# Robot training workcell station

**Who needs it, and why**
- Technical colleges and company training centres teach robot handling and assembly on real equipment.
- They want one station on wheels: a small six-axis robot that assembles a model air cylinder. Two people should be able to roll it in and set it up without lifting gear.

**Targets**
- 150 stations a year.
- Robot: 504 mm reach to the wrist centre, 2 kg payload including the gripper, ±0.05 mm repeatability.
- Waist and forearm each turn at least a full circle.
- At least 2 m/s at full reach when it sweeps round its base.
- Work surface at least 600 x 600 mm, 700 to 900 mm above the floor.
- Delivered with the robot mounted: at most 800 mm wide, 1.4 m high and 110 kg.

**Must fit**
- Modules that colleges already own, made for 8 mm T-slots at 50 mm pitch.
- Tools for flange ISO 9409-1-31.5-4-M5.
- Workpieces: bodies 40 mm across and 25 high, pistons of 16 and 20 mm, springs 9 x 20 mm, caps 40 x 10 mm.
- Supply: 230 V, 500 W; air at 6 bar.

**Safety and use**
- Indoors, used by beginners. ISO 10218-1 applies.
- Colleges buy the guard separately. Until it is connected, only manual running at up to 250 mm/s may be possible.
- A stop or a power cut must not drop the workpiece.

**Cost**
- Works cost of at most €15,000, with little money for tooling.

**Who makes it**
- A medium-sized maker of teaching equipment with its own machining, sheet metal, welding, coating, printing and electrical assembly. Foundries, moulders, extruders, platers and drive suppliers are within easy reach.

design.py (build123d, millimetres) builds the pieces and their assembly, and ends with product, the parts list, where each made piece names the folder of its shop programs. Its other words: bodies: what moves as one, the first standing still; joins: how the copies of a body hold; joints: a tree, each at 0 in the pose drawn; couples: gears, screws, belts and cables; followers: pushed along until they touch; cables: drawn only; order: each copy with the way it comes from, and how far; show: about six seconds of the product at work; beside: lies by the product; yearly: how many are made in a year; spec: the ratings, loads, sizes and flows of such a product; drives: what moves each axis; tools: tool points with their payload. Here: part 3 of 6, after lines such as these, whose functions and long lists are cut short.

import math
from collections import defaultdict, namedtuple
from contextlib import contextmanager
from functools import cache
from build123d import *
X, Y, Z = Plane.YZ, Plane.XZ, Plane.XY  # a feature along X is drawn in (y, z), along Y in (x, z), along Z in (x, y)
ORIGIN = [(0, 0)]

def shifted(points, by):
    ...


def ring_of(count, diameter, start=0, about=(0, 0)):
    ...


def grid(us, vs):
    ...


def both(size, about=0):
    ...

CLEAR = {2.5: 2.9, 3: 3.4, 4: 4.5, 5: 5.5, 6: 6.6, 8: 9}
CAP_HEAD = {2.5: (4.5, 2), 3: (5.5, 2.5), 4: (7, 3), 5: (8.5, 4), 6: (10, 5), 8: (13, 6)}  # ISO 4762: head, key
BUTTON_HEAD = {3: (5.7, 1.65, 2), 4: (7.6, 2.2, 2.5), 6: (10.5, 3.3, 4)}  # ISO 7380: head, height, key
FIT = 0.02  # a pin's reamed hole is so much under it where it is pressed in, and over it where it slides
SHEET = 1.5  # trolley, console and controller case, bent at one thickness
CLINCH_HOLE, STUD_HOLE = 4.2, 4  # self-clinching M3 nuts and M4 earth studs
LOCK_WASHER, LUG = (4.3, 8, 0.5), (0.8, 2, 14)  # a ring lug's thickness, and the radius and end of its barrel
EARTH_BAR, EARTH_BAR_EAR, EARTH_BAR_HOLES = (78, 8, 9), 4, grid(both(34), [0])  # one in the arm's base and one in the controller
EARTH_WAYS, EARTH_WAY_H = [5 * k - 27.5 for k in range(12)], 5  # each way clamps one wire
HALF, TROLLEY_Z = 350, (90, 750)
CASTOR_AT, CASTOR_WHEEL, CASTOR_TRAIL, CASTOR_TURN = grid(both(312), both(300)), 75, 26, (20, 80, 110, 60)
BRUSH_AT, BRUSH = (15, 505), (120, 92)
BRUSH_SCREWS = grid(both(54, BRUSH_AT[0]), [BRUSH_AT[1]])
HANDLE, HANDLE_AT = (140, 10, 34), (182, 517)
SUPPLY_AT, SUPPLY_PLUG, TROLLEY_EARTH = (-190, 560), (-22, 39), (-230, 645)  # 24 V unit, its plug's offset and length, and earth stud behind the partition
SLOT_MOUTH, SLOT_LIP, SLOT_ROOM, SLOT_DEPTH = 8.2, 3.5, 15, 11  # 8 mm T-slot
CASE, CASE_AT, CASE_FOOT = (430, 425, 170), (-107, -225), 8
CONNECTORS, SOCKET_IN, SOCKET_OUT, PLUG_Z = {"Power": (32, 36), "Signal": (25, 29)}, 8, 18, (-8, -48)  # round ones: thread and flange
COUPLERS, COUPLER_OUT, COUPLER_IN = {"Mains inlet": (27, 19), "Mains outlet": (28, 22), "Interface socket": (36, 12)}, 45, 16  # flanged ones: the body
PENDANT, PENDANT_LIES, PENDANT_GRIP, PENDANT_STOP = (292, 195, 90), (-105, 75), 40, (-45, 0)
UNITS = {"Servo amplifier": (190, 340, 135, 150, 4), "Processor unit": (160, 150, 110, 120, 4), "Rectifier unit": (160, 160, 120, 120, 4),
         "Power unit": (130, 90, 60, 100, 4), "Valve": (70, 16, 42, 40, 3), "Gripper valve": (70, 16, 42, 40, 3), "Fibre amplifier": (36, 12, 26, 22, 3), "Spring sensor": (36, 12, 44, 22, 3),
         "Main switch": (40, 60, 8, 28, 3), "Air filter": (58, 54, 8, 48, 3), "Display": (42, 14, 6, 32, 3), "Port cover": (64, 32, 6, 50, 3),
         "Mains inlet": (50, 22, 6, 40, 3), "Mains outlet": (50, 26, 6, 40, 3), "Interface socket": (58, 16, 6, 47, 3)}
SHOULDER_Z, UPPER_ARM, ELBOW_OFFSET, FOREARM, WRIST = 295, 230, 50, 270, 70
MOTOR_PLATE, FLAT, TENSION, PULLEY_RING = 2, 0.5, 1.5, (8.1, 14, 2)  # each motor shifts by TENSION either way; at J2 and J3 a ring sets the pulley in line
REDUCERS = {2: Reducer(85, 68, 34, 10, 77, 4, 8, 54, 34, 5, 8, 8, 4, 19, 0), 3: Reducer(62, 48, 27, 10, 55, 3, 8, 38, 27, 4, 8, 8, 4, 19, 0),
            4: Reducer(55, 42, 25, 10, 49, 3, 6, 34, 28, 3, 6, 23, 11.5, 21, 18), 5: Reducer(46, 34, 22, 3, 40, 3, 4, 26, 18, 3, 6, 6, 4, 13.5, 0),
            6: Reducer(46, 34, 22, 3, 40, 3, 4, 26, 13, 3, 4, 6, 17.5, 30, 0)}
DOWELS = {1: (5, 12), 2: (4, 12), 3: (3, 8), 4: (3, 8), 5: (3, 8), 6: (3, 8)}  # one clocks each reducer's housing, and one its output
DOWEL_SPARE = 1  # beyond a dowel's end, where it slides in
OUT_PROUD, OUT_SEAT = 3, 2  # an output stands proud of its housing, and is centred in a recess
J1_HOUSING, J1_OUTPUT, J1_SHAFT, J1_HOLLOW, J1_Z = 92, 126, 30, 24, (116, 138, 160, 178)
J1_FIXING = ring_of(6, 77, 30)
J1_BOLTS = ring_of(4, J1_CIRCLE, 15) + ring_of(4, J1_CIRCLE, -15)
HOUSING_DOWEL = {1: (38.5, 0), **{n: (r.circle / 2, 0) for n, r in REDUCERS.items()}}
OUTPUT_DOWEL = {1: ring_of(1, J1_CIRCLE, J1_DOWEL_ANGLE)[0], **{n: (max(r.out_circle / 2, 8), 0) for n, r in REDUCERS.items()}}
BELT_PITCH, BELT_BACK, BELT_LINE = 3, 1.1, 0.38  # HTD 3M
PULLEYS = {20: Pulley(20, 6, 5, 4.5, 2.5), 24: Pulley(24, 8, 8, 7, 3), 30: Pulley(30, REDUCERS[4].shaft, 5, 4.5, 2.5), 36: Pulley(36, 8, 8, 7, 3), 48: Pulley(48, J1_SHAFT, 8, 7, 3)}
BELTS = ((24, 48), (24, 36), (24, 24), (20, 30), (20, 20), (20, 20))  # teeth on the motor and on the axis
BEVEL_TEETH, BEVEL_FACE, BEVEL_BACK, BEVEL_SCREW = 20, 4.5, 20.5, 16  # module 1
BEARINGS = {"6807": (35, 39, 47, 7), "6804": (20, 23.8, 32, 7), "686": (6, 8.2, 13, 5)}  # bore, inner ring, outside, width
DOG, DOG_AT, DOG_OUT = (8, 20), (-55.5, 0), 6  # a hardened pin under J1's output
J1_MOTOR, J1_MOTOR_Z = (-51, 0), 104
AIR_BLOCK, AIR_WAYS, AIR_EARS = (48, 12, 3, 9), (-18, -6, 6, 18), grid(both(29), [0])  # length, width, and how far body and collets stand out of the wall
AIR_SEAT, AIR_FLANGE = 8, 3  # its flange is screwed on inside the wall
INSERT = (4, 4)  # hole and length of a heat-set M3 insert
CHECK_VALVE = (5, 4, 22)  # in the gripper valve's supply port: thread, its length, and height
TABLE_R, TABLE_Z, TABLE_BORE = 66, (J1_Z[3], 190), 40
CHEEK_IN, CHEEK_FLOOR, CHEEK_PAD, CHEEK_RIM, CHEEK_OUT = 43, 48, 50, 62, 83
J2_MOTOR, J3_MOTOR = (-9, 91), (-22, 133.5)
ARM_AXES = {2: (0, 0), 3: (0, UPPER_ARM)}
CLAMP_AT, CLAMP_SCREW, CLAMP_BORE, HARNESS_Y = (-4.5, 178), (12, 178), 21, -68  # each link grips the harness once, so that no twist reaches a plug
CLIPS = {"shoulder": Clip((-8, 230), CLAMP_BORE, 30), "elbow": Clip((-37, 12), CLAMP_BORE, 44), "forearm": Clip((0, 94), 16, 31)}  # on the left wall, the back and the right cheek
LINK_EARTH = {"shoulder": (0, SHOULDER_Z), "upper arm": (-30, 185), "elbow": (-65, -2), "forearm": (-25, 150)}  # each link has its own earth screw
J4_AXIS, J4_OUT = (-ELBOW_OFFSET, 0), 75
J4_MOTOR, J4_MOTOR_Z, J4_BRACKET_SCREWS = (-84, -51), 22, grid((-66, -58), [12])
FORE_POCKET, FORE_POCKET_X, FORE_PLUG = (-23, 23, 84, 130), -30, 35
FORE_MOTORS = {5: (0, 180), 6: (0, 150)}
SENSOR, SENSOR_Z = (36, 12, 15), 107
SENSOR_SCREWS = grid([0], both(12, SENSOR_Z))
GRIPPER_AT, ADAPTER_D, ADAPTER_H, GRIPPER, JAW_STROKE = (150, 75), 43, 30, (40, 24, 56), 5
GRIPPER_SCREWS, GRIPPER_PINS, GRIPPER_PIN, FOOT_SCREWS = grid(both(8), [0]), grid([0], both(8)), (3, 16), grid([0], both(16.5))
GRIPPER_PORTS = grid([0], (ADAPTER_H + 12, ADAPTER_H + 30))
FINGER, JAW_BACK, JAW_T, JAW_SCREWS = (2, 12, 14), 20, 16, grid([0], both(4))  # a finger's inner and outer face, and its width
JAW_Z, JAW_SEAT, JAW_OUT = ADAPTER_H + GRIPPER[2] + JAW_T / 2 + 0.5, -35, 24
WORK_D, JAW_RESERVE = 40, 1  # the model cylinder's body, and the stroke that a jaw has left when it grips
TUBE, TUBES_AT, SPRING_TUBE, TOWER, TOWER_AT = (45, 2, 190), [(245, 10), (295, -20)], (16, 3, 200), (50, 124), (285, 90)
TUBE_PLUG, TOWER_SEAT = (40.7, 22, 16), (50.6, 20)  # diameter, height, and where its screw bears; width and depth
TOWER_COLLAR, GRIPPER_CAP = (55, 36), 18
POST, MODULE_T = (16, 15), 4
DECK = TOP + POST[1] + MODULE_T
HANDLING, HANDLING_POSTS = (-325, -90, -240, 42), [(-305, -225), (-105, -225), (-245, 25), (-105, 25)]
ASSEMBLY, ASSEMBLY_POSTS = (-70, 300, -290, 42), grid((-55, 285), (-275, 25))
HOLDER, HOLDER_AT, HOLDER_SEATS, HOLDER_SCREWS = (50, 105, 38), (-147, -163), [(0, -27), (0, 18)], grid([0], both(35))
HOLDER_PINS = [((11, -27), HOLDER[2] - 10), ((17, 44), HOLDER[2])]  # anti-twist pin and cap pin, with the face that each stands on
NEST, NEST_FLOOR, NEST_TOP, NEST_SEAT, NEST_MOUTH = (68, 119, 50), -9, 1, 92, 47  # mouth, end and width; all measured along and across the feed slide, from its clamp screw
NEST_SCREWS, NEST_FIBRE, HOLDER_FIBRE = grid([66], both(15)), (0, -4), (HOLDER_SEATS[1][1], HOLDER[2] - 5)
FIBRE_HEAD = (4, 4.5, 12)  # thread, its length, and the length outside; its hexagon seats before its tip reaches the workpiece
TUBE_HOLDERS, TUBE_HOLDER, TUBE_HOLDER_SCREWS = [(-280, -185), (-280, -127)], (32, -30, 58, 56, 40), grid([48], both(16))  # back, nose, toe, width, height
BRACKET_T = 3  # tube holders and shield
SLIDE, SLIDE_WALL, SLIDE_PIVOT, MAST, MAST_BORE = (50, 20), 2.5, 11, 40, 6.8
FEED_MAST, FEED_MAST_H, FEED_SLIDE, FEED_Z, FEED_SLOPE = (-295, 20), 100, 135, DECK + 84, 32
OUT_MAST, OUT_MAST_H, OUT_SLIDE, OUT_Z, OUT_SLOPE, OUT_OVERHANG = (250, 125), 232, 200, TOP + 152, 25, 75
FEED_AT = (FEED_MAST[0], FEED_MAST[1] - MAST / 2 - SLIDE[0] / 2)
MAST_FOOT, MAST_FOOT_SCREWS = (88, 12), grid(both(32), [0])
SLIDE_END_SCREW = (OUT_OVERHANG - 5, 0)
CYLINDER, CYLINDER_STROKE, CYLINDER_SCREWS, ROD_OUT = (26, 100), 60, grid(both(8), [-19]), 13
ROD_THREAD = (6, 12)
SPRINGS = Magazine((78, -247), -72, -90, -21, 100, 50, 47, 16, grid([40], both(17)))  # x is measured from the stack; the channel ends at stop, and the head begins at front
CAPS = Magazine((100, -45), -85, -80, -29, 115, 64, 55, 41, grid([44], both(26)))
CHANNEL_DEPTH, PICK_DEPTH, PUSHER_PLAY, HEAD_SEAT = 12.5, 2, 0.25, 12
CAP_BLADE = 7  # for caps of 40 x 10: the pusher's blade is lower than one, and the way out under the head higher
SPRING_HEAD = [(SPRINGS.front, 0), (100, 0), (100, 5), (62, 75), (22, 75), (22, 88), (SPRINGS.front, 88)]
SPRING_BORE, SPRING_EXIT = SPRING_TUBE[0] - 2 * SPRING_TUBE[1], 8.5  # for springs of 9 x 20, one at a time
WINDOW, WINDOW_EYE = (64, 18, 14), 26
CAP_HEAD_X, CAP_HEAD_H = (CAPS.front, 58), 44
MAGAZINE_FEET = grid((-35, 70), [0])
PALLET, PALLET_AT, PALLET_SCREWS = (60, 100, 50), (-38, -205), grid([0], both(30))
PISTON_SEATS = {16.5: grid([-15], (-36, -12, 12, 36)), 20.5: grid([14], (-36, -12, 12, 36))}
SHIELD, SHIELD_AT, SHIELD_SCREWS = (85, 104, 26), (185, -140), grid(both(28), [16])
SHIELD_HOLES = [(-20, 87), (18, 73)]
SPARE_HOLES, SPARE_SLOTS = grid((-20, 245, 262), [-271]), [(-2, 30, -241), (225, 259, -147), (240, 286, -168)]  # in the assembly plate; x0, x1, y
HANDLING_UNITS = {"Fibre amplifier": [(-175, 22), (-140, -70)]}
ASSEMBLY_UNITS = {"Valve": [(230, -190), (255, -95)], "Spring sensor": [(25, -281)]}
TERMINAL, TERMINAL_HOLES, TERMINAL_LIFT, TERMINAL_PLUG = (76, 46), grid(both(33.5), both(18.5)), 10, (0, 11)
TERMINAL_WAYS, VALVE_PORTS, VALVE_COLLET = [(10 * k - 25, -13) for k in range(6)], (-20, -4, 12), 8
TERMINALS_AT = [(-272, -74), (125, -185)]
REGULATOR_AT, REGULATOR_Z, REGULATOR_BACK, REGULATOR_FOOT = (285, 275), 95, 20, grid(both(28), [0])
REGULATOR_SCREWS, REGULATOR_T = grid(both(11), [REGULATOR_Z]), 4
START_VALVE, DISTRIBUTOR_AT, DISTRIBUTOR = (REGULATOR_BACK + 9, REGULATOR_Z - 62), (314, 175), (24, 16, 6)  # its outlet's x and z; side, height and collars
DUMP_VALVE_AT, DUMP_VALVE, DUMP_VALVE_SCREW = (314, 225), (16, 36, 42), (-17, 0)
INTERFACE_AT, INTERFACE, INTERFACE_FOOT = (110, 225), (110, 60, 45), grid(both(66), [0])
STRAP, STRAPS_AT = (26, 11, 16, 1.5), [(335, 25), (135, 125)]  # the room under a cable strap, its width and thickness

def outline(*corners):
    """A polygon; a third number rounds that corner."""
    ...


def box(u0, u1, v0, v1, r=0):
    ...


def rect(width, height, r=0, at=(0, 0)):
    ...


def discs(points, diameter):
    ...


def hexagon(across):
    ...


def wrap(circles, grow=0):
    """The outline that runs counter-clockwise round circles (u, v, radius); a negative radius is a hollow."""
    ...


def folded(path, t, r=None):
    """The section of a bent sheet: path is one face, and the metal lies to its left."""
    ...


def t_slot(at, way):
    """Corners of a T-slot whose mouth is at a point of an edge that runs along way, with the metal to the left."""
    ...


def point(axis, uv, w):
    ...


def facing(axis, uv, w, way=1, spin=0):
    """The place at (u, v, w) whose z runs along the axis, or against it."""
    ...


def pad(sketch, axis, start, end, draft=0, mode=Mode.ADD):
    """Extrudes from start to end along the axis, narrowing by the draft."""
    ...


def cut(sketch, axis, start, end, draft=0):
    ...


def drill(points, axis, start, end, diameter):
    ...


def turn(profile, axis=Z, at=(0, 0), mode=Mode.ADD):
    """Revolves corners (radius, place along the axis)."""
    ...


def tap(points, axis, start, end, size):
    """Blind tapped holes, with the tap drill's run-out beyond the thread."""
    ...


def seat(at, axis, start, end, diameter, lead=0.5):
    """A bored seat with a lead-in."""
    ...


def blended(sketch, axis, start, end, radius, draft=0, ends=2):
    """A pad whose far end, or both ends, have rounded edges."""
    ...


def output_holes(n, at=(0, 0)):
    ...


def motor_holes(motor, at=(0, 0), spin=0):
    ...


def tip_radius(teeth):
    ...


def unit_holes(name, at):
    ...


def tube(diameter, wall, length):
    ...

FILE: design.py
@cache
def make_cap_tower():
    side, height = TOWER
    with BuildPart() as part:
        pad(rect(side, side, 4), Z, 0, height)
        pad(rect(TOWER_COLLAR[0], TOWER_COLLAR[0], 2), Z, height - TOWER_COLLAR[1], height)
        cut(rect(CAPS.channel, CAPS.channel, 8), Z, 0, height)
        cut(rect(14, 62, 2, (0, TOWER_SEAT[1] + 35)), Y, -side, side)
        cut(rect(14, 62, 2, (0, TOWER_SEAT[1] + 35)), X, -side, side)
    return part.part


# ================================================================== modules: z = 0 is the top of the module's plate
def module_plate(size, posts, units, terminal, holes, slots=()):
    with BuildPart() as part:
        pad(box(*size, 4), Z, -MODULE_T, 0)
        drill(posts, Z, -MODULE_T, 0, CLEAR[6])
        drill([p for name, places in units.items() for at in places for p in unit_holes(name, at)], Z, -MODULE_T, 0, CLEAR[3])
        drill(shifted(TERMINAL_HOLES, terminal), Z, -MODULE_T, 0, 3)
        for diameter, points in holes.items():
            drill(points, Z, -MODULE_T, 0, diameter)
        for x0, x1, y in slots:
            cut(box(x0, x1, *both(3, y), 3), Z, -MODULE_T, 0)
    return part.part


HANDLING_BLOCKS = shifted(HOLDER_SCREWS, HOLDER_AT) + shifted(NEST_SCREWS, FEED_AT)
HANDLING_SHEETS = [p for at in TUBE_HOLDERS for p in shifted(TUBE_HOLDER_SCREWS, at)]
ASSEMBLY_BLOCKS = shifted(MAGAZINE_FEET, SPRINGS.at) + shifted(MAGAZINE_FEET, CAPS.at) + shifted(PALLET_SCREWS, PALLET_AT)


@cache
def make_handling_plate():
    return module_plate(HANDLING, HANDLING_POSTS, HANDLING_UNITS, TERMINALS_AT[0], {CLEAR[5]: HANDLING_BLOCKS, 4: HANDLING_SHEETS, 5: TUBE_HOLDERS, CLEAR[8]: [FEED_MAST]})


@cache
def make_assembly_plate():
    return module_plate(ASSEMBLY, ASSEMBLY_POSTS, ASSEMBLY_UNITS, TERMINALS_AT[1], {CLEAR[5]: ASSEMBLY_BLOCKS, 4: shifted(SHIELD_SCREWS, SHIELD_AT), CLEAR[4]: SPARE_HOLES}, SPARE_SLOTS)


@cache
def make_post():
    r, bore = POST[0] / 2, CLEAR[6] / 2
    with BuildPart() as part:
        turn([(bore, 0), (r, 0), (r, POST[1] - 0.5), (r - 0.5, POST[1]), (bore, POST[1])])
    return part.part


@cache
def make_assembly_holder():
    """The front seat has the anti-twist pin, the rear one is for regripping."""
    with BuildPart() as part:
        pad(rect(*HOLDER[:2]), Z, 0, HOLDER[2])
        for at in HOLDER_SEATS:
            seat(at, Z, HOLDER[2], HOLDER[2] - 10, WORK_D + 0.5, 1)
        for at, face in HOLDER_PINS:
            drill([at], Z, face, 0, 3.98)
        tap(HOLDER_SCREWS, Z, 0, 10, 5)
        drill([HOLDER_FIBRE], X, 0, HOLDER[0] / 2, FIBRE_HEAD[0])  # tapped for the sensor's head
    return part.part


FEED = Pos(*FEED_AT, FEED_Z) * Rot(0, FEED_SLOPE, 0)
NEST_FOOT = Plane(FEED.inverse() * Pos(*FEED_AT, DECK))  # the module's plate, as the nest sees it


@cache
def make_pick_up_nest():
    """Its floor continues the slide's slope, so that a body runs through the flared mouth into the seat."""
    (mouth, end, width), r, slope = NEST, WORK_D / 2 + 0.5, math.radians(FEED_SLOPE)
    heel = mouth * math.cos(slope) + NEST_FLOOR * math.sin(slope)
    toe = (end - (FEED_Z - DECK) * math.sin(slope)) / math.cos(slope)
    foot = [(p.X, p.Z) for p in (point(NEST_FOOT, (x, 0), 0) for x in (heel, toe))]
    with BuildPart() as part:
        pad(outline((mouth, NEST_TOP), (mouth, NEST_FLOOR), *foot, (end, NEST_TOP)), Y, -width / 2, width / 2)
        cut(wrap([(NEST_SEAT, 0, r), (mouth, 0, NEST_MOUTH / 2)]), Z, NEST_TOP, NEST_FLOOR)
        tap(NEST_SCREWS, NEST_FOOT, 0, 10, 5)
        drill([NEST_FIBRE], X, NEST_SEAT, end, FIBRE_HEAD[0])  # tapped for the sensor's head
    return part.part


@cache
def make_tube_plug():
    """Centres the foot of a storage tube, and carries its stack."""
    diameter, height, bears = TUBE_PLUG
    r, bore = diameter / 2, CLEAR[5] / 2
    with BuildPart() as part:
        turn([(bore, 0), (r, 0), (r, height - 2), (r - 2, height), (5.5, height), (5.5, bears), (bore, bears)])
    return part.part


@cache
def make_tube_holder():
    back, nose, toe, width, height = TUBE_HOLDER
    with BuildPart() as part:
        pad(folded([(nose, height - BRACKET_T), (back, height - BRACKET_T), (back, 0), (toe, 0)], BRACKET_T), Y, -width / 2, width / 2)
        drill(ORIGIN, Z, height, height - BRACKET_T, TUBE[0] + 0.4)
        cut([rect(CLEAR[4] + 3, CLEAR[4], CLEAR[4] / 2, p) for p in TUBE_HOLDER_SCREWS], Z, 0, BRACKET_T)  # its ring is set true to the plug
    return part.part


def slide_section():
    half, low, high, t = SLIDE[0] / 2, -SLIDE_PIVOT, SLIDE[1] - SLIDE_PIVOT, SLIDE_WALL
    return outline((-half, low, 1), (half, low, 1), (half, high, 1), (half - t, high, 1), (half - t, low + t, 0.5), (t - half, low + t, 0.5), (t - half, high, 1), (-half, high, 1))


def slide(start, end):
    """The origin is at its clamp screw, which is reached through the near wall."""
    pad(slide_section(), X, start, end)
    drill(ORIGIN, Y, 0, SLIDE[0], CLEAR[6])
    drill(ORIGIN, Y, 0, -SLIDE[0], 11)


@cache
def make_feed_slide():
    with BuildPart() as part:
        slide(-FEED_SLIDE / 2, FEED_SLIDE / 2)
    return part.part


@cache
def make_output_slide():
    with BuildPart() as part:
        slide(OUT_OVERHANG - OUT_SLIDE, OUT_OVERHANG)
        drill([SLIDE_END_SCREW], Y, -SLIDE[0], 0, CLEAR[3])
    return part.part


@cache
def make_slide_end():
    half, low, high = SLIDE[0] / 2, -SLIDE_PIVOT, SLIDE[1] - SLIDE_PIVOT
    with BuildPart() as part:
        pad(box(-half, half, low, high, 1), X, OUT_OVERHANG, OUT_OVERHANG + 3)
        pad(box(SLIDE_WALL - half, half - SLIDE_WALL, low + SLIDE_WALL, high, 1), X, OUT_OVERHANG, OUT_OVERHANG - 10)
        drill([SLIDE_END_SCREW], Y, -half, 12 - half, 2.2)
    return part.part


def mast_section():
    h = MAST / 2
    sides = [((-h, -h), (0, -h), (1, 0)), ((h, -h), (h, 0), (0, 1)), ((h, h), (0, h), (-1, 0)), ((-h, h), (-h, 0), (0, -1))]
    section = outline(*[c for corner, middle, way in sides for c in [(*corner, 2), *t_slot(middle, way)]])
    return Face(section.outer_wire(), [f.outer_wire() for f in discs(ORIGIN, MAST_BORE) + discs(grid(both(14), both(14)), 6)])


def mast(height):
    with BuildPart() as part:
        pad(mast_section(), Z, 0, height)
        drill(ORIGIN, Z, 0, 20, 8)
    return part.part


@cache
def make_feed_mast():
    return mast(FEED_MAST_H)


@cache
def make_output_mast():
    return mast(OUT_MAST_H)


@cache
def make_mast_foot():
    r, t = MAST_FOOT[0] / 2, MAST_FOOT[1]
    with BuildPart() as part:
        turn([(7.5, 0), (r - 0.5, 0), (r, 0.5), (r, t - 1), (r - 1, t), (CLEAR[8] / 2, t), (CLEAR[8] / 2, 8.5), (7.5, 8.5)])
        drill(MAST_FOOT_SCREWS, Z, 0, t, CLEAR[6])
    return part.part


def magazine_base(m):
    """The pusher runs in its channel, and sets the lowest part of the stack out in front of the head, where the walls are low enough for the jaws."""
    with BuildPart() as part:
        pad(box(m.start, m.end, -m.width / 2, m.width / 2), Z, 0, m.height)
        cut(box(m.stop, m.end + m.channel, -m.channel / 2, m.channel / 2, m.channel / 2), Z, m.height, m.height - CHANNEL_DEPTH)
        cut(box(m.start - 1, m.front, -m.width, m.width), Z, m.height, m.height - CHANNEL_DEPTH + PICK_DEPTH)
        tap(m.screws, Z, m.height, m.height - 10, 4)
        tap(MAGAZINE_FEET, Z, 0, 10, 5)
        tap(shifted(CYLINDER_SCREWS, (0, m.height - CHANNEL_DEPTH / 2)), X, m.end, m.end - 10, 4)
    return part.part


@cache
def make_spring_base():
    return magazine_base(SPRINGS)


@cache
def make_cap_base():
    return magazine_base(CAPS)


SLOPE_FOOT, SLOPE_TOP = Vector(SPRING_HEAD[2][0], 0, SPRING_HEAD[2][1]), Vector(SPRING_HEAD[3][0], 0, SPRING_HEAD[3][1])
SLOPE = Plane((SLOPE_FOOT + SLOPE_TOP) / 2, x_dir=SLOPE_FOOT - SLOPE_TOP, z_dir=(SLOPE_FOOT - SLOPE_TOP).cross(Vector(0, 1, 0)))

@cache
def make_spring_head():
    top = SPRING_HEAD[-1][1]
    with BuildPart() as part:
        pad(outline(*SPRING_HEAD), Y, -SPRINGS.width / 2, SPRINGS.width / 2)
        cut(rect(*WINDOW[:2], WINDOW[1] / 2 - 1), SLOPE, 0, -WINDOW[2])
        drill([((WINDOW_EYE - WINDOW[0]) / 2 - 2, 0)], SLOPE, 0, -WINDOW[2], WINDOW_EYE)
        drill(ORIGIN, Z, 0, top, SPRING_BORE)
        cut(box(SPRINGS.front - 10, SPRING_BORE / 2 + 2, *both(SPRING_BORE / 2 + 1), SPRING_BORE / 2), Z, 0, SPRING_EXIT)
        drill(ORIGIN, Z, top, top - 15, SPRING_TUBE[0] + 0.5)
        drill(SPRINGS.screws, Z, 0, HEAD_SEAT, CLEAR[4])
        drill(SPRINGS.screws, Z, HEAD_SEAT, top, 8)
        drill(grid([55], (26, 42)), Y, -SPRINGS.width / 2, 8 - SPRINGS.width / 2, 6)
    return part.part


@cache
def make_cap_head():
    with BuildPart() as part:
        pad(box(*CAP_HEAD_X, -CAPS.width / 2, CAPS.width / 2), Z, 0, CAP_HEAD_H)
        cut(rect(TOWER_SEAT[0], TOWER_SEAT[0], 4.2), Z, CAP_HEAD_H, CAP_HEAD_H - TOWER_SEAT[1])
        seat((0, 0), Z, CAP_HEAD_H - TOWER_SEAT[1], 0, CAPS.channel, 1.5)
        drill(CAPS.screws, Z, 0, HEAD_SEAT, CLEAR[4])
        drill(CAPS.screws, Z, HEAD_SEAT, CAP_HEAD_H, 8)
    return part.part


def pusher(m, nose):
    """On the cylinder's axis."""
    half, tail = m.channel / 2 - PUSHER_PLAY, m.end - ROD_OUT
    pad(box(nose, tail, -half, half), Z, *both(CHANNEL_DEPTH / 2 - PUSHER_PLAY))
    tap(ORIGIN, X, tail, tail - ROD_THREAD[1] - 2, ROD_THREAD[0])


@cache
def make_spring_pusher():
    with BuildPart() as part:
        pusher(SPRINGS, -10)
        drill(ORIGIN, Z, -CHANNEL_DEPTH, CHANNEL_DEPTH, SPRING_BORE + 0.5)
        drill(ORIGIN, Y, -SPRINGS.channel, 0, 4)  # the sensor looks through here
    return part.part


CAP_BLADE_TOP = CAP_BLADE + PUSHER_PLAY - CHANNEL_DEPTH / 2


@cache
def make_cap_pusher():
    """The stack rides on its blade while the lowest cap goes out to the channel's round end."""
    with BuildPart() as part:
        pusher(CAPS, 12)
        drill(ORIGIN, Z, -CHANNEL_DEPTH, CHANNEL_DEPTH, CAPS.channel + 1)
        cut(box(0, CYLINDER_STROKE + CAPS.channel / 2 + 1, -CAPS.width, CAPS.width), Z, CAP_BLADE_TOP, CHANNEL_DEPTH)
    return part.part


@cache
def make_piston_pallet():
    with BuildPart() as part:
        pad(rect(*PALLET[:2]), Z, 0, PALLET[2])
        for diameter, places in PISTON_SEATS.items():
            drill(places, Z, PALLET[2], PALLET[2] - 8, diameter)
        tap(PALLET_SCREWS, Z, 0, 10, 5)
    return part.part


@cache
def make_shield():
    width, height, foot = SHIELD
    with BuildPart() as part:
        pad(folded([(0, height), (0, 0), (foot, 0)], BRACKET_T), X, -width / 2, width / 2)
        pad(outline((-width / 2, -1), (width / 2, -1), (width / 2, height, 4), (12 - width / 2, height, 4), (-width / 2, 30)), Y, -1, foot, mode=Mode.INTERSECT)
        drill(SHIELD_SCREWS, Z, 0, BRACKET_T, CLEAR[4])
        drill(SHIELD_HOLES, Y, 0, BRACKET_T, CLEAR[4])
    return part.part


@cache
def make_regulator_bracket():
    t, high = REGULATOR_T, REGULATOR_Z + 12
    with BuildPart() as part:
        pad(folded([(-12, 0), (REGULATOR_BACK + t, 0), (REGULATOR_BACK + t, high)], t), X, -40, 40)
        pad(outline((-40, -1), (40, -1), (40, 14), (20, 40, 10), (20, high, 4), (-20, high, 4), (-20, 40, 10), (-40, 14)), Y, -20, 30, mode=Mode.INTERSECT)
        drill(REGULATOR_FOOT, Z, 0, t, CLEAR[6])
        drill(REGULATOR_SCREWS, Y, REGULATOR_BACK, REGULATOR_BACK + t, CLEAR[4])
    return part.part


@cache
def make_terminal_board():
    with BuildPart() as part:
        pad(rect(*TERMINAL, 2), Z, 0, 1.6)
        drill(TERMINAL_HOLES, Z, 0, 1.6, 3.2)
    return part.part


# ================================================================== bought pieces
def shank(size, length):
    tip = min(0.12 * size, 0.6)
    return [(0, -length), (size / 2 - tip, -length), (size / 2, tip - length), (size / 2, 0)]


@cache
def make_screw(kind, size, length):
    with BuildPart() as part:
        if kind == "Screw":
            head, key = CAP_HEAD[size]
            turn(shank(size, length) + [(head / 2, 0), (head / 2, 0.9 * size), (0.45 * head, size), (0, size)])
            cut(hexagon(key), Z, size, 0.45 * size)
        elif kind == "Button screw":
            head, high, key = BUTTON_HEAD[size]
            turn(shank(size, length) + [(head / 2, 0), (head / 2, 0.15 * high), (0.4 * head, 0.65 * high), (0.24 * head, high), (0, high)])
            cut(hexagon(key), Z, high, 0.4 * high)
        elif kind == "Set screw":
            turn(shank(size, length) + [(0, 0)])
            cut(hexagon(size / 2), Z, 0, -size / 2)
        elif kind == "Tapping screw":
            turn(shank(size, length) + [(2.8, 0), (2.8, 1.1), (1.6, 2.4), (0, 2.4)])
        else:
            turn(shank(size, length) + [(6, 0), (6, 9), (9, 10), (9, 17), (8, 18), (0, 18)])
            drill(ring_of(16, 18.6), Z, 9, 18, 1.8)
    return part.part


@cache
def make_sleeve(bore, outside, height):
    return tube(outside, (outside - bore) / 2, height)


@cache
def make_pin(diameter, length):
    r = diameter / 2
    with BuildPart() as part:
        turn([(0, 0), (r - 0.4, 0), (r, 0.4), (r, length - 0.4), (r - 0.4, length), (0, length)])
    return part.part


@cache
def make_buffer(diameter, height, size, length, tapped=False):
    """Polyurethane, bonded to a steel plate with a stud or a tapped boss; it stands on z = 0."""
    top = [(diameter / 2, 0), (diameter / 2, height, 1), (0, height)]
    with BuildPart() as part:
        turn(([(0, length), (size / 2, length), (size / 2, 0)] if tapped else shank(size, length)) + top)
    return part.part


@cache
def make_nut(size, across, height):
    with BuildPart() as part:
        pad(hexagon(across), Z, 0, height)
        drill(ORIGIN, Z, 0, height, size)
    return part.part


@cache
def make_clinch_nut():
    with BuildPart() as part:
        turn([(1.5, -0.9), (CLINCH_HOLE / 2, -0.9), (CLINCH_HOLE / 2, 0), (3.15, 0), (3.15, 1.5), (1.5, 1.5)])
    return part.part


@cache
def make_earth_stud():
    """Its head, pressed flush into the sheet, is left out."""
    with BuildPart() as part:
        turn([(r, -z) for r, z in shank(STUD_HOLE, 10) + ORIGIN])
    return part.part


@cache
def make_ring_lug():
    t, barrel, end = LUG
    with BuildPart() as part:
        pad(wrap([(0, 0, LOCK_WASHER[1] / 2), (7, 0, 1.5)]), Z, 0, t)
        pad(discs([(0, barrel)], 2 * barrel), X, 6, end)
        drill(ORIGIN, Z, 0, t, LOCK_WASHER[0])
    return part.part


@cache
def make_harness_clamp():
    """z = 0 is the wall that it stands on, and the origin its screw. Its ring opens to take the harness, and is drawn shut."""
    bundle = (CLAMP_AT[0] - CLAMP_SCREW[0], -HARNESS_Y - CHEEK_FLOOR)
    with BuildPart() as part:
        pad(discs([bundle], CLAMP_BORE + 3), Y, -4, 4)
        pad(outline((bundle[0] - 2, 0), (4, 0), (4, 1.5), (bundle[0] + 2, 1.5), bundle, (bundle[0] - 2, bundle[1])), Y, -4, 4)
        drill([bundle], Y, -4, 4, CLAMP_BORE)
        drill(ORIGIN, Z, 0, 1.5, CLEAR[3])
    return part.part


@cache
def make_harness_clip(link):
    """A post with a tapped foot on z = 0. Its ring opens to take the harness, and is drawn shut."""
    _, bore, height = CLIPS[link]
    with BuildPart() as part:
        pad(discs([(0, height)], bore + 3), Y, -4, 4)
        pad(discs(ORIGIN, 7), Z, 0, height)
        drill([(0, height)], Y, -4, 4, bore)
        drill(ORIGIN, Z, 0, 8, 3)
    return part.part


@cache
def make_earth_bar():
    """The grub screw over each way is drawn as its socket."""
    length, width, height = EARTH_BAR
    with BuildPart() as part:
        pad(rect(length, width), Z, 0, EARTH_BAR_EAR)
        pad(rect(2 * EARTH_WAYS[-1] + 5, width), Z, 0, height)
        drill(grid(EARTH_WAYS, [EARTH_WAY_H]), Y, -width, width, 3)
        cut([Pos(u, 0) * hexagon(1.5) for u in EARTH_WAYS], Z, height, height - 1.5)
        drill(EARTH_BAR_HOLES, Z, 0, EARTH_BAR_EAR, CLEAR[4])
    return part.part


@cache
def make_insert():
    with BuildPart() as part:
        turn([(1.5, 0), (INSERT[0] / 2, 0), (INSERT[0] / 2, -INSERT[1]), (1.5, -INSERT[1])])
    return part.part


@cache
def make_check_valve():
    size, length, high = CHECK_VALVE
    with BuildPart() as part:
        turn(shank(size, length) + [(4.5, 0), (4.5, high), (0, high)])
        pad(hexagon(10), Z, 0, 5)
    return part.part


@cache
def make_cable_strap():
    """A hook-and-loop strap on a foot that clips into a slot; the foot's barbs are left off."""
    span, high, width, t = STRAP
    with BuildPart() as part:
        pad(folded([(-span / 2, 0), (-span / 2, high), (span / 2, high), (span / 2, 0)], t, 5), Y, *both(width / 2))
        pad(rect(span + 2 * t, SLOT_MOUTH), Z, 0, -SLOT_LIP)
    return part.part


@cache
def make_mast_cap():
    with BuildPart() as part:
        add(blended(rect(MAST, MAST, 2), Z, 0, 3, 1, ends=1))
        pad(discs(ORIGIN, MAST_BORE + 0.09), Z, 0, -12)
    return part.part


@cache
def make_air_distributor():
    side, high, collar = DISTRIBUTOR
    with BuildPart() as part:
        pad(rect(side, side, 3), Z, 0, high)
        pad(discs([(0, high / 2)], 12), Y, side / 2, side / 2 + collar)
        pad(discs(grid(both(5), [high / 2]), 9), Y, 1 - side / 2, -side / 2 - collar)
        pad(discs([(0, high / 2)], 9), X, -side / 2, -side / 2 - collar)
    return part.part


@cache
def make_slot_nut():
    """z = 0 is the mouth of the slot."""
    with BuildPart() as part:
        pad(outline((-6.5, -SLOT_LIP), (-6.5, -7), (-5, -8.5), (5, -8.5), (6.5, -7), (6.5, -SLOT_LIP)), X, -9, 9)
        drill(ORIGIN, Z, 0, -10, 6)
    return part.part


@cache
def make_standoff():
    with BuildPart() as part:
        pad(hexagon(5.5), Z, 0, TERMINAL_LIFT)
        pad(discs(ORIGIN, 3), Z, 0, -MODULE_T)
        drill(ORIGIN, Z, TERMINAL_LIFT, TERMINAL_LIFT - 6, 3)
    return part.part


@cache
def make_bearing_ring(number, inner):
    bore, middle, outside, width = BEARINGS[number]
    return make_sleeve(bore, middle, width) if inner else make_sleeve(middle + 0.4, outside, width)


def motor_square(m, inset=0):
    h, c = m.side / 2 - inset, m.side / 16
    return outline(*[p for a in range(4) for p in [tuple(Vector(*q).rotate(Axis.Z, 90 * a))[:2] for q in ((h, c - h), (h, h - c))]])


@cache
def make_motor_stator(m):
    with BuildPart() as part:
        pad(motor_square(m), Z, 0, -m.case)
        pad(discs(ORIGIN, m.pilot), Z, 0, MOTOR_PLATE)
        drill(ORIGIN, Z, MOTOR_PLATE, -m.case, m.shaft + 0.1)
        drill(ORIGIN, Z, MOTOR_PLATE, -10, m.shaft + 2.1)
        drill(ORIGIN, Z, -10, 6 - m.case, m.side / 2 + 1)
        drill(motor_holes(m), Z, 0, -8, m.screw)
    return part.part


@cache
def make_motor_rotor(m):
    with BuildPart() as part:
        pad(discs(ORIGIN, m.shaft), Z, m.reach, -m.case - m.brake - 6)
        pad(discs(ORIGIN, m.side / 2), Z, -10.1, 6.1 - m.case)
        pad(discs(ORIGIN, m.shaft + 2), Z, m.step, -11)
        cut(box(-5, 5, m.step, m.reach), X, m.shaft / 2 - FLAT, m.shaft)
    return part.part


PLUG_APART = 4


def plug_at(m):
    return (m.side / 2, 0, -m.case - 8)


@cache
def make_motor_brake(m):
    """With two unlike keyed sockets side by side: one for the phases and earth, one for encoder and brake."""
    with BuildPart() as part:
        pad(motor_square(m, 1.5), Z, -m.case, -m.case - m.brake)
        pad([rect(width, 8, 1, (y, plug_at(m)[2])) for y, width in zip(both(PLUG_APART), (6, 7.5))], X, 0, plug_at(m)[0])
        drill(ORIGIN, Z, -m.case, -m.case - m.brake, m.shaft + 0.2)
    return part.part


@cache
def make_motor_encoder(m):
    front = -m.case - m.brake
    with BuildPart() as part:
        add(blended(discs(ORIGIN, 0.8 * m.side), Z, front, front - m.encoder, 2, ends=1))
        drill(ORIGIN, Z, front, front - 7, m.shaft + 0.2)
    return part.part


def output_depth(r):
    return 13 if r.out_screw > 3 else 9


@cache
def make_reducer_housing(n):
    """Circular spline and the crossed roller bearing's outer ring; z = 0 is the output face."""
    r = REDUCERS[n]
    nose, body, out, back = r.nose / 2 - 0.01, r.body / 2 - 0.01, r.out / 2, r.length - r.flange
    with BuildPart() as part:
        turn([(out + 0.05, OUT_PROUD), (nose, OUT_PROUD), (nose, back), (body, back), (body, r.length), (r.shaft / 2 + 1.05, r.length), (r.shaft / 2 + 1.05, r.length - 2), (out + 0.05, r.length - 2),
              (out + 0.05, 8.05), (out + 2, 8.05), (out + 2, 4.95), (out + 0.05, 4.95)])
        drill(ring_of(r.count, r.circle, 180 / r.count), Z, back, r.length, CLEAR[r.screw])
        drill([HOUSING_DOWEL[n]], Z, back, r.length, DOWELS[n][0] - FIT)
    return part.part


@cache
def make_reducer_output(n):
    """Flexspline and the crossed roller bearing's inner ring."""
    r = REDUCERS[n]
    out, deep, bore = r.out / 2 - 0.01, output_depth(r), r.hollow / 2
    middle = [(bore + 1, deep), (bore + 1, r.length + r.reach + 2), (bore, r.length + r.reach + 2), (bore, 0)] if bore else [(0, deep), (0, 3), (4, 3), (4, 0)]
    with BuildPart() as part:
        turn([(out, 0), (out, 5), (out + 1.9, 5), (out + 1.9, 8), (out, 8), (out, r.length - 3), (out - 0.6, r.length - 3), (out - 0.6, deep)] + middle)
        drill(output_holes(n), Z, 0, deep - 2, r.out_screw)
        drill([OUTPUT_DOWEL[n]], Z, 0, DOWELS[n][1] / 2 + DOWEL_SPARE, DOWELS[n][0] + FIT)
    return part.part


@cache
def make_reducer_input(n):
    """Wave generator with its shaft; the pulley or gear stops on its step."""
    r = REDUCERS[n]
    shaft, step = r.shaft / 2, r.length + r.step
    bore, wave, deep, end = r.hollow / 2 + 1.2 if r.hollow else 0, r.out / 2 - 0.7, output_depth(r), r.length + r.reach
    with BuildPart() as part:
        turn([(bore, deep + 0.1), (shaft, deep + 0.1), (shaft, deep + 2), (wave, deep + 2), (wave, r.length - 3), (shaft + 2, r.length - 3), (shaft + 2, r.length - 2.1), (shaft + 1, r.length - 2.1),
              (shaft + 1, step), (shaft, step), (shaft, end), (bore, end)])
        cut(box(-8, 8, step, end), X, shaft - FLAT, r.shaft)
    return part.part


@cache
def make_waist_reducer(which):
    low, floor, joint, top = J1_Z
    bore, shaft, body, step = J1_HOLLOW / 2, J1_SHAFT / 2, J1_HOUSING / 2 - 0.01, low + PULLEYS[48].face + PULLEYS[48].hub
    pin, deep = DOWELS[1][0] - FIT, DOWELS[1][1] / 2
    with BuildPart() as part:
        if which == "housing":
            turn([(shaft + 1.05, floor), (body, floor), (body, joint - 0.05), (32.05, joint - 0.05), (32.05, joint - 4), (35, joint - 4), (35, joint - 8.1), (32.05, joint - 8.1), (32.05, floor + 3), (shaft + 1.05, floor + 3)])
            drill(J1_FIXING, Z, floor, floor + 10, 5)
            drill([HOUSING_DOWEL[1]], Z, floor, floor + deep, pin)
        elif which == "output":
            turn([(bore, low - 2), (bore + 1, low - 2), (bore + 1, joint - 4), (31.3, joint - 4), (31.3, floor + 4), (32, floor + 4), (32, joint - 8), (34.9, joint - 8), (34.9, joint - 4.1), (32, joint - 4.1), (32, joint),
                  (J1_OUTPUT / 2, joint), (J1_OUTPUT / 2, top), (TABLE_BORE / 2 - 0.01, top), (TABLE_BORE / 2 - 0.01, top + 3), (bore, top + 3)])
            drill(J1_BOLTS, Z, top, top - 13, 5)
            drill([OUTPUT_DOWEL[1]], Z, top, top - deep, pin)
            drill([DOG_AT], Z, joint, joint + DOG[1] - DOG_OUT, DOG[0] - FIT)
        else:
            turn([(bore + 1.2, low), (shaft, low), (shaft, step), (shaft + 1, step), (shaft + 1, floor + 3.1), (shaft + 2, floor + 3.1), (shaft + 2, floor + 4), (31.2, floor + 4), (31.2, joint - 8), (shaft, joint - 8), (shaft, joint - 4.1), (bore + 1.2, joint - 4.1)])
            cut(box(-8, 8, low, step), X, shaft - FLAT, shaft + 1)
    return part.part


MOTOR_AT = {1: J1_MOTOR, 2: J2_MOTOR, 3: J3_MOTOR, 4: J4_MOTOR, **FORE_MOTORS}
AXIS_AT = {1: (0, 0), **ARM_AXES, 4: J4_AXIS, 5: (0, FOREARM), 6: (0, FOREARM)}


def belt_width(n):
    return 6 if n < 4 else 4


def belt_length(n):
    (a, b), apart = BELTS[n - 1], math.dist(MOTOR_AT[n], AXIS_AT[n])
    return BELT_PITCH * round((2 * apart + (a + b) * BELT_PITCH / 2 + ((b - a) * BELT_PITCH / math.tau) ** 2 / apart) / BELT_PITCH)


@cache
def make_belt(n):
    """Its teeth are left off."""
    wheels = [(*at, tip_radius(teeth)) for at, teeth in zip((MOTOR_AT[n], AXIS_AT[n]), BELTS[n - 1])]
    with BuildPart() as part:
        pad(Face(wrap(wheels, BELT_BACK).outer_wire(), [wrap(wheels, 0.01).outer_wire()]), Z if n in (1, 4) else Y, *both(belt_width(n) / 2))
    return part.part


@cache
def make_mitre_gear():
    """Module 1, 20 teeth; the origin is the apex of its pitch cone."""
    cone, pressure = BEVEL_TEETH / 2 * math.sqrt(2), math.radians(20)
    toe, involute = 1 - BEVEL_FACE / cone, lambda a: math.tan(a) - a
    half = lambda h: (cone + h) * ((math.pi / 4 - 0.08) / cone + involute(pressure) - involute(math.acos(min(cone * math.cos(pressure) / (cone + h), 1))))
    spot = lambda h, y, k: Vector((cone + h) / math.sqrt(2), y, (cone - h) / math.sqrt(2)) * k
    flank = [(h, half(h)) for h in (-1.6, -0.8, -0.3, 0.3, 0.9)]
    tooth = Solid.make_loft([Wire.make_polygon([spot(h, y, k) for h, y in flank + [(h, -y) for h, y in flank[::-1]]]) for k in (toe, 1)], ruled=True)
    heel, tip, bore = spot(-1.3, 0, 1.01), spot(-1.3, 0, toe * 0.99), BEARINGS["686"][0] / 2 + 0.005
    with BuildPart() as part:
        turn([(bore, tip.Z + 1), (tip.X - 1, tip.Z + 1), (tip.X, tip.Z), (heel.X, heel.Z), (8, heel.Z + 1.2), (8, BEVEL_BACK - 0.5), (4, BEVEL_BACK - 0.5), (4, BEVEL_BACK), (bore, BEVEL_BACK)])
        add([Rot(0, 0, 360 * k / BEVEL_TEETH) * tooth for k in range(BEVEL_TEETH)])
        drill([(0, BEVEL_SCREW)], X, 0, 9, 3)
    return part.part


@cache
def make_root_plug():
    with BuildPart() as part:
        turn([(0, -2), (FORE_PLUG / 2 - 2, -2), (FORE_PLUG / 2 - 2, -6), (FORE_PLUG / 2 + 0.045, -6), (FORE_PLUG / 2 + 0.045, 0), (0, 0)])
    return part.part


VALVE_TOP = UNITS["Valve"][2] + VALVE_COLLET
SUPPLY_PORT = ([(VALVE_PORTS[1], 0)], Z, VALVE_TOP, VALVE_TOP - CHECK_VALVE[1] - 2, CHECK_VALVE[0])


@cache
def make_unit(name):
    length, width, height, pitch, size = UNITS[name]
    with BuildPart() as part:
        add(blended(rect(length, width, 1.5), Z, 0, height, 1, ends=1))
        drill(unit_holes(name, (0, 0)), Z, 0, min(2.5 * size, height - 1), size)
        if name == "Air filter":
            cut([rect(2.5, width - 10, 0, (5 * k, 0)) for k in range(-4, 5)], Z, height, 0)
        if name == "Main switch":
            pad(rect(10, 18, 1, (0, -4)), Z, height, height + 10)
        if name in COUPLERS:
            add(blended(rect(*COUPLERS[name], 3), Z, height, COUPLER_OUT, 2, ends=1))
            pad(rect(*COUPLERS[name], 2), Z, 0, -COUPLER_IN)
        if name == "Power unit":
            add(blended(rect(*COUPLERS["Mains inlet"], 3, (SUPPLY_PLUG[0], 0)), Z, height, height + SUPPLY_PLUG[1], 2, ends=1))
        if name in ("Valve", "Gripper valve"):
            pad(discs(grid(VALVE_PORTS, [0]), 9), Z, height, height + VALVE_COLLET)
        if name == "Gripper valve":
            drill(*SUPPLY_PORT)
    return part.part


DEVICES = {"Safety socket": (12, 14, 3, 20), "Button": (16, 24, 7, 34), "Key switch": (16, 22, 8, 34), "Mode switch": (16, 24, 9, 34), "Emergency stop": (22, 29, 14, 40),
           "Pendant socket": (22, 32, 22, 20), "Cable connector": (22, 28, 45, 16), "Guard socket": (12, 16, 12, 16), "Key": (7, 9.5, 3, 14)}  # thread, bezel, its height, depth behind


@cache
def make_device(kind):
    """A panel device: its bezel stands on z = 0, and a ring nut holds it from behind."""
    thread, bezel, high, depth = DEVICES[kind]
    with BuildPart() as part:
        add(blended(rect(bezel, bezel, 3) if kind == "Button" else discs(ORIGIN, bezel), Z, 0, high, 1, ends=1))
        pad(discs(ORIGIN, thread), Z, 0, -10)
        pad(discs(ORIGIN, thread - 2.5), Z, -10, -depth)
        if kind == "Safety socket":
            drill(ORIGIN, Z, high, -depth, 4)
        if kind in ("Pendant socket", "Guard socket"):
            drill(ORIGIN, Z, high, 6, bezel - 8)
        if kind == "Emergency stop":
            turn([(0, high), (19, high), (19, high + 13, 7), (0, high + 13)])
        if kind == "Key switch":
            pad(box(-9, 9, high - 1, high + 20, 4), X, -1, 1)
            pad(box(-7, 7, -56, 0, 3), Z, high + 10, high + 13)
    return part.part


@cache
def make_legend_plate(square):
    with BuildPart() as part:
        pad(rect(52, 52, 2) if square else discs(ORIGIN, 46), Z, 0, 1)
        drill(ORIGIN, Z, 0, 1, 22.3)
    return part.part


@cache
def make_air_block():
    """Four straight unions, each with a push-in collet and seal at both ends; z = 0 is the wall's outer face."""
    length, width, body, collet = AIR_BLOCK
    inner, ways = -AIR_SEAT - AIR_FLANGE, grid(AIR_WAYS, [0])
    with BuildPart() as part:
        pad(rect(length, width, 3), Z, inner, body)
        pad(rect(2 * AIR_EARS[1][0] + 8, 8, 4), Z, inner, -AIR_SEAT)
        pad(discs(ways, 9.5), Z, body, collet)
        drill(ways, Z, inner, collet, 4)
        drill(AIR_EARS, Z, inner, -AIR_SEAT, CLEAR[3])
    return part.part


@cache
def make_socket(kind):
    """Put through its wall from inside, with its leads on; a ring nut holds it, and the plug screws onto the same thread."""
    thread, flange = CONNECTORS[kind]
    with BuildPart() as part:
        turn([(0, -SOCKET_OUT), (thread / 2, -SOCKET_OUT), (thread / 2, 0), (flange / 2, 0), (flange / 2, 3), (thread / 2 - 1, 3), (thread / 2 - 1, SOCKET_IN), (0, SOCKET_IN)])
    return part.part


@cache
def make_plug(kind):
    (thread, nut), (mouth, end) = CONNECTORS[kind], PLUG_Z
    with BuildPart() as part:
        turn([(thread / 2, mouth), (nut / 2, mouth), (nut / 2, mouth - 16), (thread / 2 - 2, mouth - 18), (thread / 2 - 5, end), (0, end), (0, -SOCKET_OUT), (thread / 2, -SOCKET_OUT)])
    return part.part


@cache
def make_cable_brush():
    with BuildPart() as part:
        pad(rect(*BRUSH, 2), Z, 0, 5)
        cut(rect(BRUSH[0] - 30, 9, 4), Z, 0, 5)
        drill(shifted(BRUSH_SCREWS, (-BRUSH_AT[0], -BRUSH_AT[1])), Z, 0, 4.5, 3)
    return part.part


@cache
def make_foot():
    with BuildPart() as part:
        turn([(0, -CASE_FOOT), (8.4, -CASE_FOOT), (10, 0), (0, 0)])
    return part.part


@cache
def make_castor(which):
    r, top = CASTOR_WHEEL / 2, TROLLEY_Z[0]
    with BuildPart() as part:
        if which == "stem":
            turn([(0, 59), (5, 59), (5, 63), (4, 63), (4, 81), (11, 81), (11, top - 4), (5, top - 4), (5, top + 12), (0, top + 12)])
            pad(hexagon(19), Z, top - 4, top)
        elif which == "fork":
            pad(wrap([(0, 67, 13.9), (CASTOR_TRAIL, r, 14), (CASTOR_TRAIL + 4, 65, 13)]), Y, -7, 7)
            pad(wrap([(-2, 78.4, 2.5), (38, 78.4, 2.5)]), Y, -20, 20)
            turn([(0, 58.9), (5.1, 58.9), (5.1, 63.1), (4.05, 63.1), (4.05, 82), (0, 82)], mode=Mode.SUBTRACT)
            drill([(CASTOR_TRAIL, r)], Y, -7, 7, 8.1)
        else:
            turn([(0, -21), (r - 7, -21), (r - 6, -22), (r, -22, 3), (r, -7.1, 2), (4, -7.1), (4, 7.1), (r, 7.1, 2), (r, 22, 3), (r - 6, 22), (r - 7, 21), (0, 21)], Y, (CASTOR_TRAIL, r))
    return part.part


@cache
def make_cylinder(which):
    """The origin is on the axis, in the mounting face; the rod leaves toward -x."""
    (side, length), (size, thread) = CYLINDER, ROD_THREAD
    piston = CYLINDER_STROKE + 12
    with BuildPart() as part:
        if which == "barrel":
            pad(rect(side, side, 4), X, 0, length)
            pad(box(-side / 2, side / 2, -24, 0, 2), X, 0, 5)
            pad(discs(grid((12, length - 12), [0]), 8), Z, side / 2, side / 2 + 12)
            cut([rect(4, 4, 0, (y, 0)) for y in both(side / 2)], X, 8, length)
            drill(ORIGIN, X, 0, 12, 8.1)
            drill(ORIGIN, X, 12, piston + 10, 16)
            drill(CYLINDER_SCREWS, X, 0, 5, CLEAR[4])
            ties = grid(both(side / 2 - 4), both(side / 2 - 4))  # the end cap's screws, and its seam
            drill(ties, X, length, length - 1, 6)
            cut([Pos(p) * hexagon(3) for p in ties], X, length, length - 4)
            cut(Face(rect(side + 2, side + 2).outer_wire(), [rect(side - 0.8, side - 0.8, 3.6).outer_wire()]), X, length - 6, length - 6.5)
        else:
            turn([(0, -ROD_OUT - thread), (size / 2, -ROD_OUT - thread), (size / 2, -ROD_OUT), (4, -ROD_OUT), (4, piston), (7.95, piston), (7.95, piston + 10), (0, piston + 10)], X)
    return part.part


@cache
def make_gripper(which):
    length, width, height = GRIPPER
    top, foot, (inner, outer, wide) = ADAPTER_H + height, (FINGER[0], FINGER[1] + 2), FINGER
    with BuildPart() as part:
        if which == "body":
            pad(rect(length, width, 2), Z, ADAPTER_H, top)
            pad(discs(GRIPPER_PORTS, 8), X, length / 2, length / 2 + 9)
            for s in both(1):
                cut([box(-7.05, 7.05, top - 9.05, top - 3.95), box(-5.05, 5.05, top - 4, top)], X, s * foot[0], s * (foot[1] + JAW_STROKE))
            drill(GRIPPER_SCREWS, Z, ADAPTER_H, ADAPTER_H + 10, 4)
            drill(GRIPPER_PINS, Z, ADAPTER_H, ADAPTER_H + 5, GRIPPER_PIN[0] + FIT)
            drill(grid(both(14), [ADAPTER_H + 21]), Y, -width, width, 4.2)
            cut(Face(rect(length + 2, width + 2).outer_wire(), [rect(length - 0.8, width - 0.8, 1.6).outer_wire()]), Z, top - GRIPPER_CAP, top - GRIPPER_CAP + 0.5)  # seam of the guide housing
        else:
            pad([box(-7, 7, top - 9, top - 4), box(-5, 5, top - 4, top + 0.1)], X, *foot)
            pad(box(-wide / 2, wide / 2, top + 0.1, JAW_Z + JAW_T / 2), X, inner, outer)
            drill(shifted(JAW_SCREWS, (0, JAW_Z)), X, outer, inner, 4)
    return part.part


@cache
def make_fibre_head():
    size, length, high = FIBRE_HEAD
    with BuildPart() as part:
        turn(shank(size, length) + [(size / 2, high), (0, high)])
        pad(hexagon(7), Z, 0, 3)
    return part.part


@cache
def make_dump_valve():
    width, length, height = DUMP_VALVE
    _, high, collar = DISTRIBUTOR
    with BuildPart() as part:
        pad(rect(width, length, 2), Z, 0, high)
        add(blended(rect(width, 22, 2), Z, high, height, 1, ends=1))
        pad(discs([(0, high / 2)], 12), Y, -length / 2 - collar, length / 2 + collar)
        pad(box(DUMP_VALVE_SCREW[0] - 8, 0, -8, 8, 3), Z, 0, 3)
        drill([DUMP_VALVE_SCREW], Z, 0, 3, CLEAR[6])
        pad(discs([(0, high / 2)], 9), X, width / 2, width / 2 + 12)  # silencer
    return part.part


@cache
def make_pendant(which):
    """It lies face up on its two grips, with its cord toward x; the enabling switch is under the rear grip."""
    length, width, height = PENDANT
    with BuildPart() as part:
        if which == "case":
            add(blended(rect(length, width - 50, 30), Z, PENDANT_GRIP, height, 10))
            for s in both(1):
                pad(outline((-120, PENDANT_GRIP + 30, 8), (-95, 0, 12), (95, 0, 12), (120, PENDANT_GRIP + 30, 8)), Y, s * (width / 2 - 30), s * width / 2)
            cut(box(-70, 70, 16, PENDANT_GRIP - 2, 10), Y, -width, width)
            cut(box(-125, -70, -45, 45, 3), Z, height, height - 1.5)
            pad([rect(12, 14, 2, p) for p in grid(range(-10, 100, 18), range(-40, 41, 20))], Z, height, height + 1)
            pad(discs([(0, PENDANT_GRIP + 20)], 14), X, length / 2 - 1, length / 2 + 20)
            drill([PENDANT_STOP], Z, height, height - 10, 16)
        else:
            turn([(0, height - 10), (8.01, height - 10), (8.01, height), (10, height), (10, height + 5), (15, height + 5), (15, height + 16, 4), (0, height + 16)], Z, PENDANT_STOP)
    return part.part


@cache
def make_pendant_plug():
    """It lies on a flat of its nut, with its cord toward -x."""
    with BuildPart() as part:
        turn([(0, 0), (7, 0), (11, 20), (11, 62), (0, 62)], X, (0, 15))
        pad(Pos(0, 15) * hexagon(30), X, 20, 55)
    return part.part


@cache
def make_regulator(which):
    z, half = REGULATOR_Z, REGULATOR_BACK
    with BuildPart() as part:
        if which == "body":
            pad(rect(2 * half, 2 * half, 4), Z, z - 22, z + 22)
            turn([(0, z - 80), (4, z - 80), (4, z - 68), (12, z - 64, 4), (12, z - 22), (0, z - 22)])
            turn([(0, -half), (6, -half), (6, -half - 6), (3.6, -half - 6), (3.6, -half - 20), (0, -half - 20)], X, (0, z))  # coupling plug for the shop's air
            drill(REGULATOR_SCREWS, Y, half, half - 8, 4)
            drill(ORIGIN, Z, z + 22, z + 12, 8)
            drill([(0, z)], Y, -half, 9 - half, 10)
            drill([(0, z)], X, half, half - 9, 10)
        elif which == "knob":
            turn([(0, z + 13), (4.01, z + 13), (4.01, z + 22), (16, z + 22), (16, z + 30), (14, z + 32), (13, z + 60, 2), (0, z + 60)])
            drill(ring_of(12, 28.6), Z, z + 36, z + 60, 3.4)
        elif which == "gauge":
            turn([(0, 8 - half), (5, 8 - half), (5, -half), (6, -half), (6, -half - 8), (21, -half - 8, 3), (21, -half - 28), (19, -half - 28), (19, -half - 26), (0, -half - 26)], Y, (0, z))
            dial = lambda bar, mark: Pos(0, z) * Rot(0, 0, 225 - 27 * bar) * mark
            cut([dial(bar, box(14, 17.5, -0.3, 0.3)) for bar in range(11)], Y, -half - 26, -half - 25.6)
            pad(dial(0, wrap([(-3, 0, 1.6), (13, 0, 0.3)])), Y, -half - 26, -half - 27)
        elif which == "valve":
            pad(rect(18, 18, 3, (START_VALVE[0], 0)), Z, z - 48, z + 10)
            pad(discs([(START_VALVE[0], 0)], 12), Z, z - 48, START_VALVE[1])
            pad(discs([(0, z)], 10), X, half, half - 8)
            drill([(0, z - 28)], X, half + 18, half + 10, 6)
        else:
            pad(discs([(0, z - 28)], 6.02), X, half + 11, half + 18)
            pad(discs([(0, z - 28)], 16), X, half + 18, half + 24)
            pad(rect(5, 22, 2, (0, z - 28)), X, half + 24, half + 34)
    return part.part


@cache
def make_interface_box():
    with BuildPart() as part:
        add(blended(rect(*INTERFACE[:2], 3), Z, 0, INTERFACE[2], 2, ends=1))
        pad(rect(152, 22, 3), Z, 0, 3)
        drill(INTERFACE_FOOT, Z, 0, 3, CLEAR[6])
    return part.part

@cache
def make_colour_sensor():
    length, width, height = SENSOR
    with BuildPart() as part:
        add(blended(rect(width, length, 2, (0, SENSOR_Z)), X, FORE_POCKET_X, FORE_POCKET_X - height, 1, ends=1))
        drill(SENSOR_SCREWS, X, FORE_POCKET_X, FORE_POCKET_X - height, CLEAR[3])
        pad(discs([(0, SENSOR_Z)], 7), X, FORE_POCKET_X - height, FORE_POCKET_X - height - 4)  # the gripper's fibre plugs in here
        drill([(0, SENSOR_Z)], X, FORE_POCKET_X - height - 4, FORE_POCKET_X - height + 6, 2.2)
    return part.part


@cache
def make_bow_handle():
    half, rod, high = HANDLE[0] / 2, HANDLE[1], HANDLE[2] - HANDLE[1] / 2
    with BuildPart() as part:
        with BuildLine() as bow:
            FilletPolyline((-half, 0, 0), (-half, 0, high), (half, 0, high), (half, 0, 0), radius=12)
        sweep(discs([(-half, 0)], rod), bow.line)
        drill(grid(both(half), [0]), Z, 0, 10, 4)
    return part.part


@cache
def make_mains_plug():
    """CEE 7/7; it lies on the floor, with its cord toward -y."""
    with BuildPart() as part:
        turn([(0, 0), (6, 0), (8, 18), (18, 30), (18, 48), (0, 48)], Y, (0, 18))
        pad(discs(grid(both(9.5), [18]), 4.8), Y, 48, 67)
    return part.part


@cache
def make_sub_d_plug():
    with BuildPart() as part:
        pad(outline((-20, 0), (20, 0), (20, 22), (9, 46, 3), (-9, 46, 3), (-20, 22)), Y, -7, 7)
    return part.part


# ================================================================== where each copy lies, on which body, and in what order it goes in
places, bodies, steps, joins, lugs = defaultdict(list), defaultdict(list, frame=[]), [[]], [], {}
WORLD, UP, DOWN = Location(), Vector(0, 0, 1), Vector(0, 0, -1)


def toward(frame, x, y, z):
    return (frame * Pos(x, y, z)).position - frame.position


def coming(way):
    return {"from": list(Vector(way).normalized()), "travel": round(Vector(way).length, 1)}


def put_unit(parts, way, **how):
    """One step of the order: (piece, place, body) for each copy; way is where they come from, and how far."""
    names = []
    for piece, place, body in parts:
        places[piece].append(place)
        names.append(f"{piece}-{len(places[piece])}")
        bodies[body].append(names[-1])
    steps[-1].append({"put": names, **(coming(way) if way else {}), **how})
    return names


def put(piece, where, way=None, body="frame", **how):
    names = put_unit([(piece, place, body) for place in (where if isinstance(where, list) else [where])], way, **how)
    return names if isinstance(where, list) else names[0]


@contextmanager
def group(name, way):
    """What is built aside first, and then goes in as one."""
    steps.append([])
    yield
    inside = steps.pop()
    steps[-1] += [{"group": name, "steps": inside}, {"put": ["@" + name], **coming(way)}]


def join(names, to, how):
    joins.extend([name, to, how] for name in ([names] if isinstance(names, str) else names))


def screws(size, length, frame, axis, points, bears, way, body="frame", kind="Screw"):
    """Their heads bear at that place along the axis, on the side that way gives. In the arm and on the gripper they go in with thread locker, which is left out."""
    where = [frame * facing(axis, p, bears, way) for p in points]
    return put(f"{kind} M{size}x{length}", where, toward(where[0], 0, 0, length + 2), body)


def button_screws(*sizes, **words):
    return screws(*sizes, kind="Button screw", **words)


def tapping_screws(frame, axis, points, bears, way, body="frame"):
    where = [frame * facing(axis, p, bears, way) for p in points]
    return put("Tapping screw", where, toward(where[0], 0, 0, 12), body)


def dowels(size, holder, frame, axis, points, foot, way, body="frame"):
    """Pressed into holder from the side that way gives, until their ends lie at foot."""
    where = [frame * facing(axis, p, foot, way) for p in points]
    join(put("Dowel {}x{}".format(*size), where, toward(where[0], 0, 0, size[1]), body), holder, "press")


def air_block(place, body):
    put("Air block", place, toward(place, 0, 0, -AIR_SEAT - AIR_BLOCK[3] - 2), body)
    tapping_screws(place, Z, AIR_EARS, -AIR_SEAT - AIR_FLANGE, -1, body)


def connector(kind, socket, plug, place, wall):
    """place is on the wall's inner face, with z inward."""
    put(socket, place, toward(place, 0, 0, 2 * SOCKET_OUT + SOCKET_IN))
    put(f"Ring nut M{CONNECTORS[kind][0]}", place * Pos(0, 0, -wall - 3), toward(place, 0, 0, -SOCKET_OUT))
    put(plug, place, toward(place, 0, 0, -SOCKET_OUT))


def clinch_nuts(sheet, frame, axis, points, face, way):
    """Pressed into the face that looks toward way."""
    where = [frame * facing(axis, p, face, way) for p in points]
    join(put("Clinch nut", where, toward(where[0], 0, 0, 3)), sheet, "press")


def earth_lug(name, place, body="frame", reach=12):
    """On bare metal, with the barrel toward x."""
    put("Toothed washer", place, toward(place, 0, 0, reach), body)
    put("Ring lug", place * Pos(0, 0, LOCK_WASHER[2]), toward(place, 0, 0, reach), body)
    lugs[name] = place * Pos(LUG[2], 0, LOCK_WASHER[2] + LUG[1])


def earth_screw(link, frame, face, spin, reach=12):
    """In a face of the link that looks to the right."""
    place = frame * facing(Y, LINK_EARTH[link], face, -1, spin)
    earth_lug(link, place, link, reach)
    screws(4, 8, place, Z, ORIGIN, LOCK_WASHER[2] + LUG[0], 1, link)
    travel(reach)


def earth_stud(sheet, place):
    """place is on the sheet's outer face, with z through it."""
    join(put("Earth stud", place, toward(place, 0, 0, -12)), sheet, "press")
    earth_lug(sheet, place * Pos(0, 0, SHEET))
    put("Earth nut", place * Pos(0, 0, SHEET + LOCK_WASHER[2] + LUG[0]), toward(place, 0, 0, 12))


def harness_clip(link, place, wall, length, *moves, kind="Screw"):
    """place is on the wall's inner face, with y along the harness; the moves lead out of the link."""
    put(f"{link.capitalize()} clip", place, None, link, path=[list(toward(FRAMES[LINKS.index(link)], *move)) for move in moves])
    screws(3, length, place, Z, ORIGIN, -wall, -1, link, kind)


def devices(piece, kind, where, panel):
    thread, depth = DEVICES[kind][0], DEVICES[kind][3]
    names = put(piece, where, toward(where[0], 0, 0, depth + 2))
    put(f"Ring nut M{thread}", [p * Pos(0, 0, -panel - 3) for p in where], toward(where[0], 0, 0, -depth))
    return names
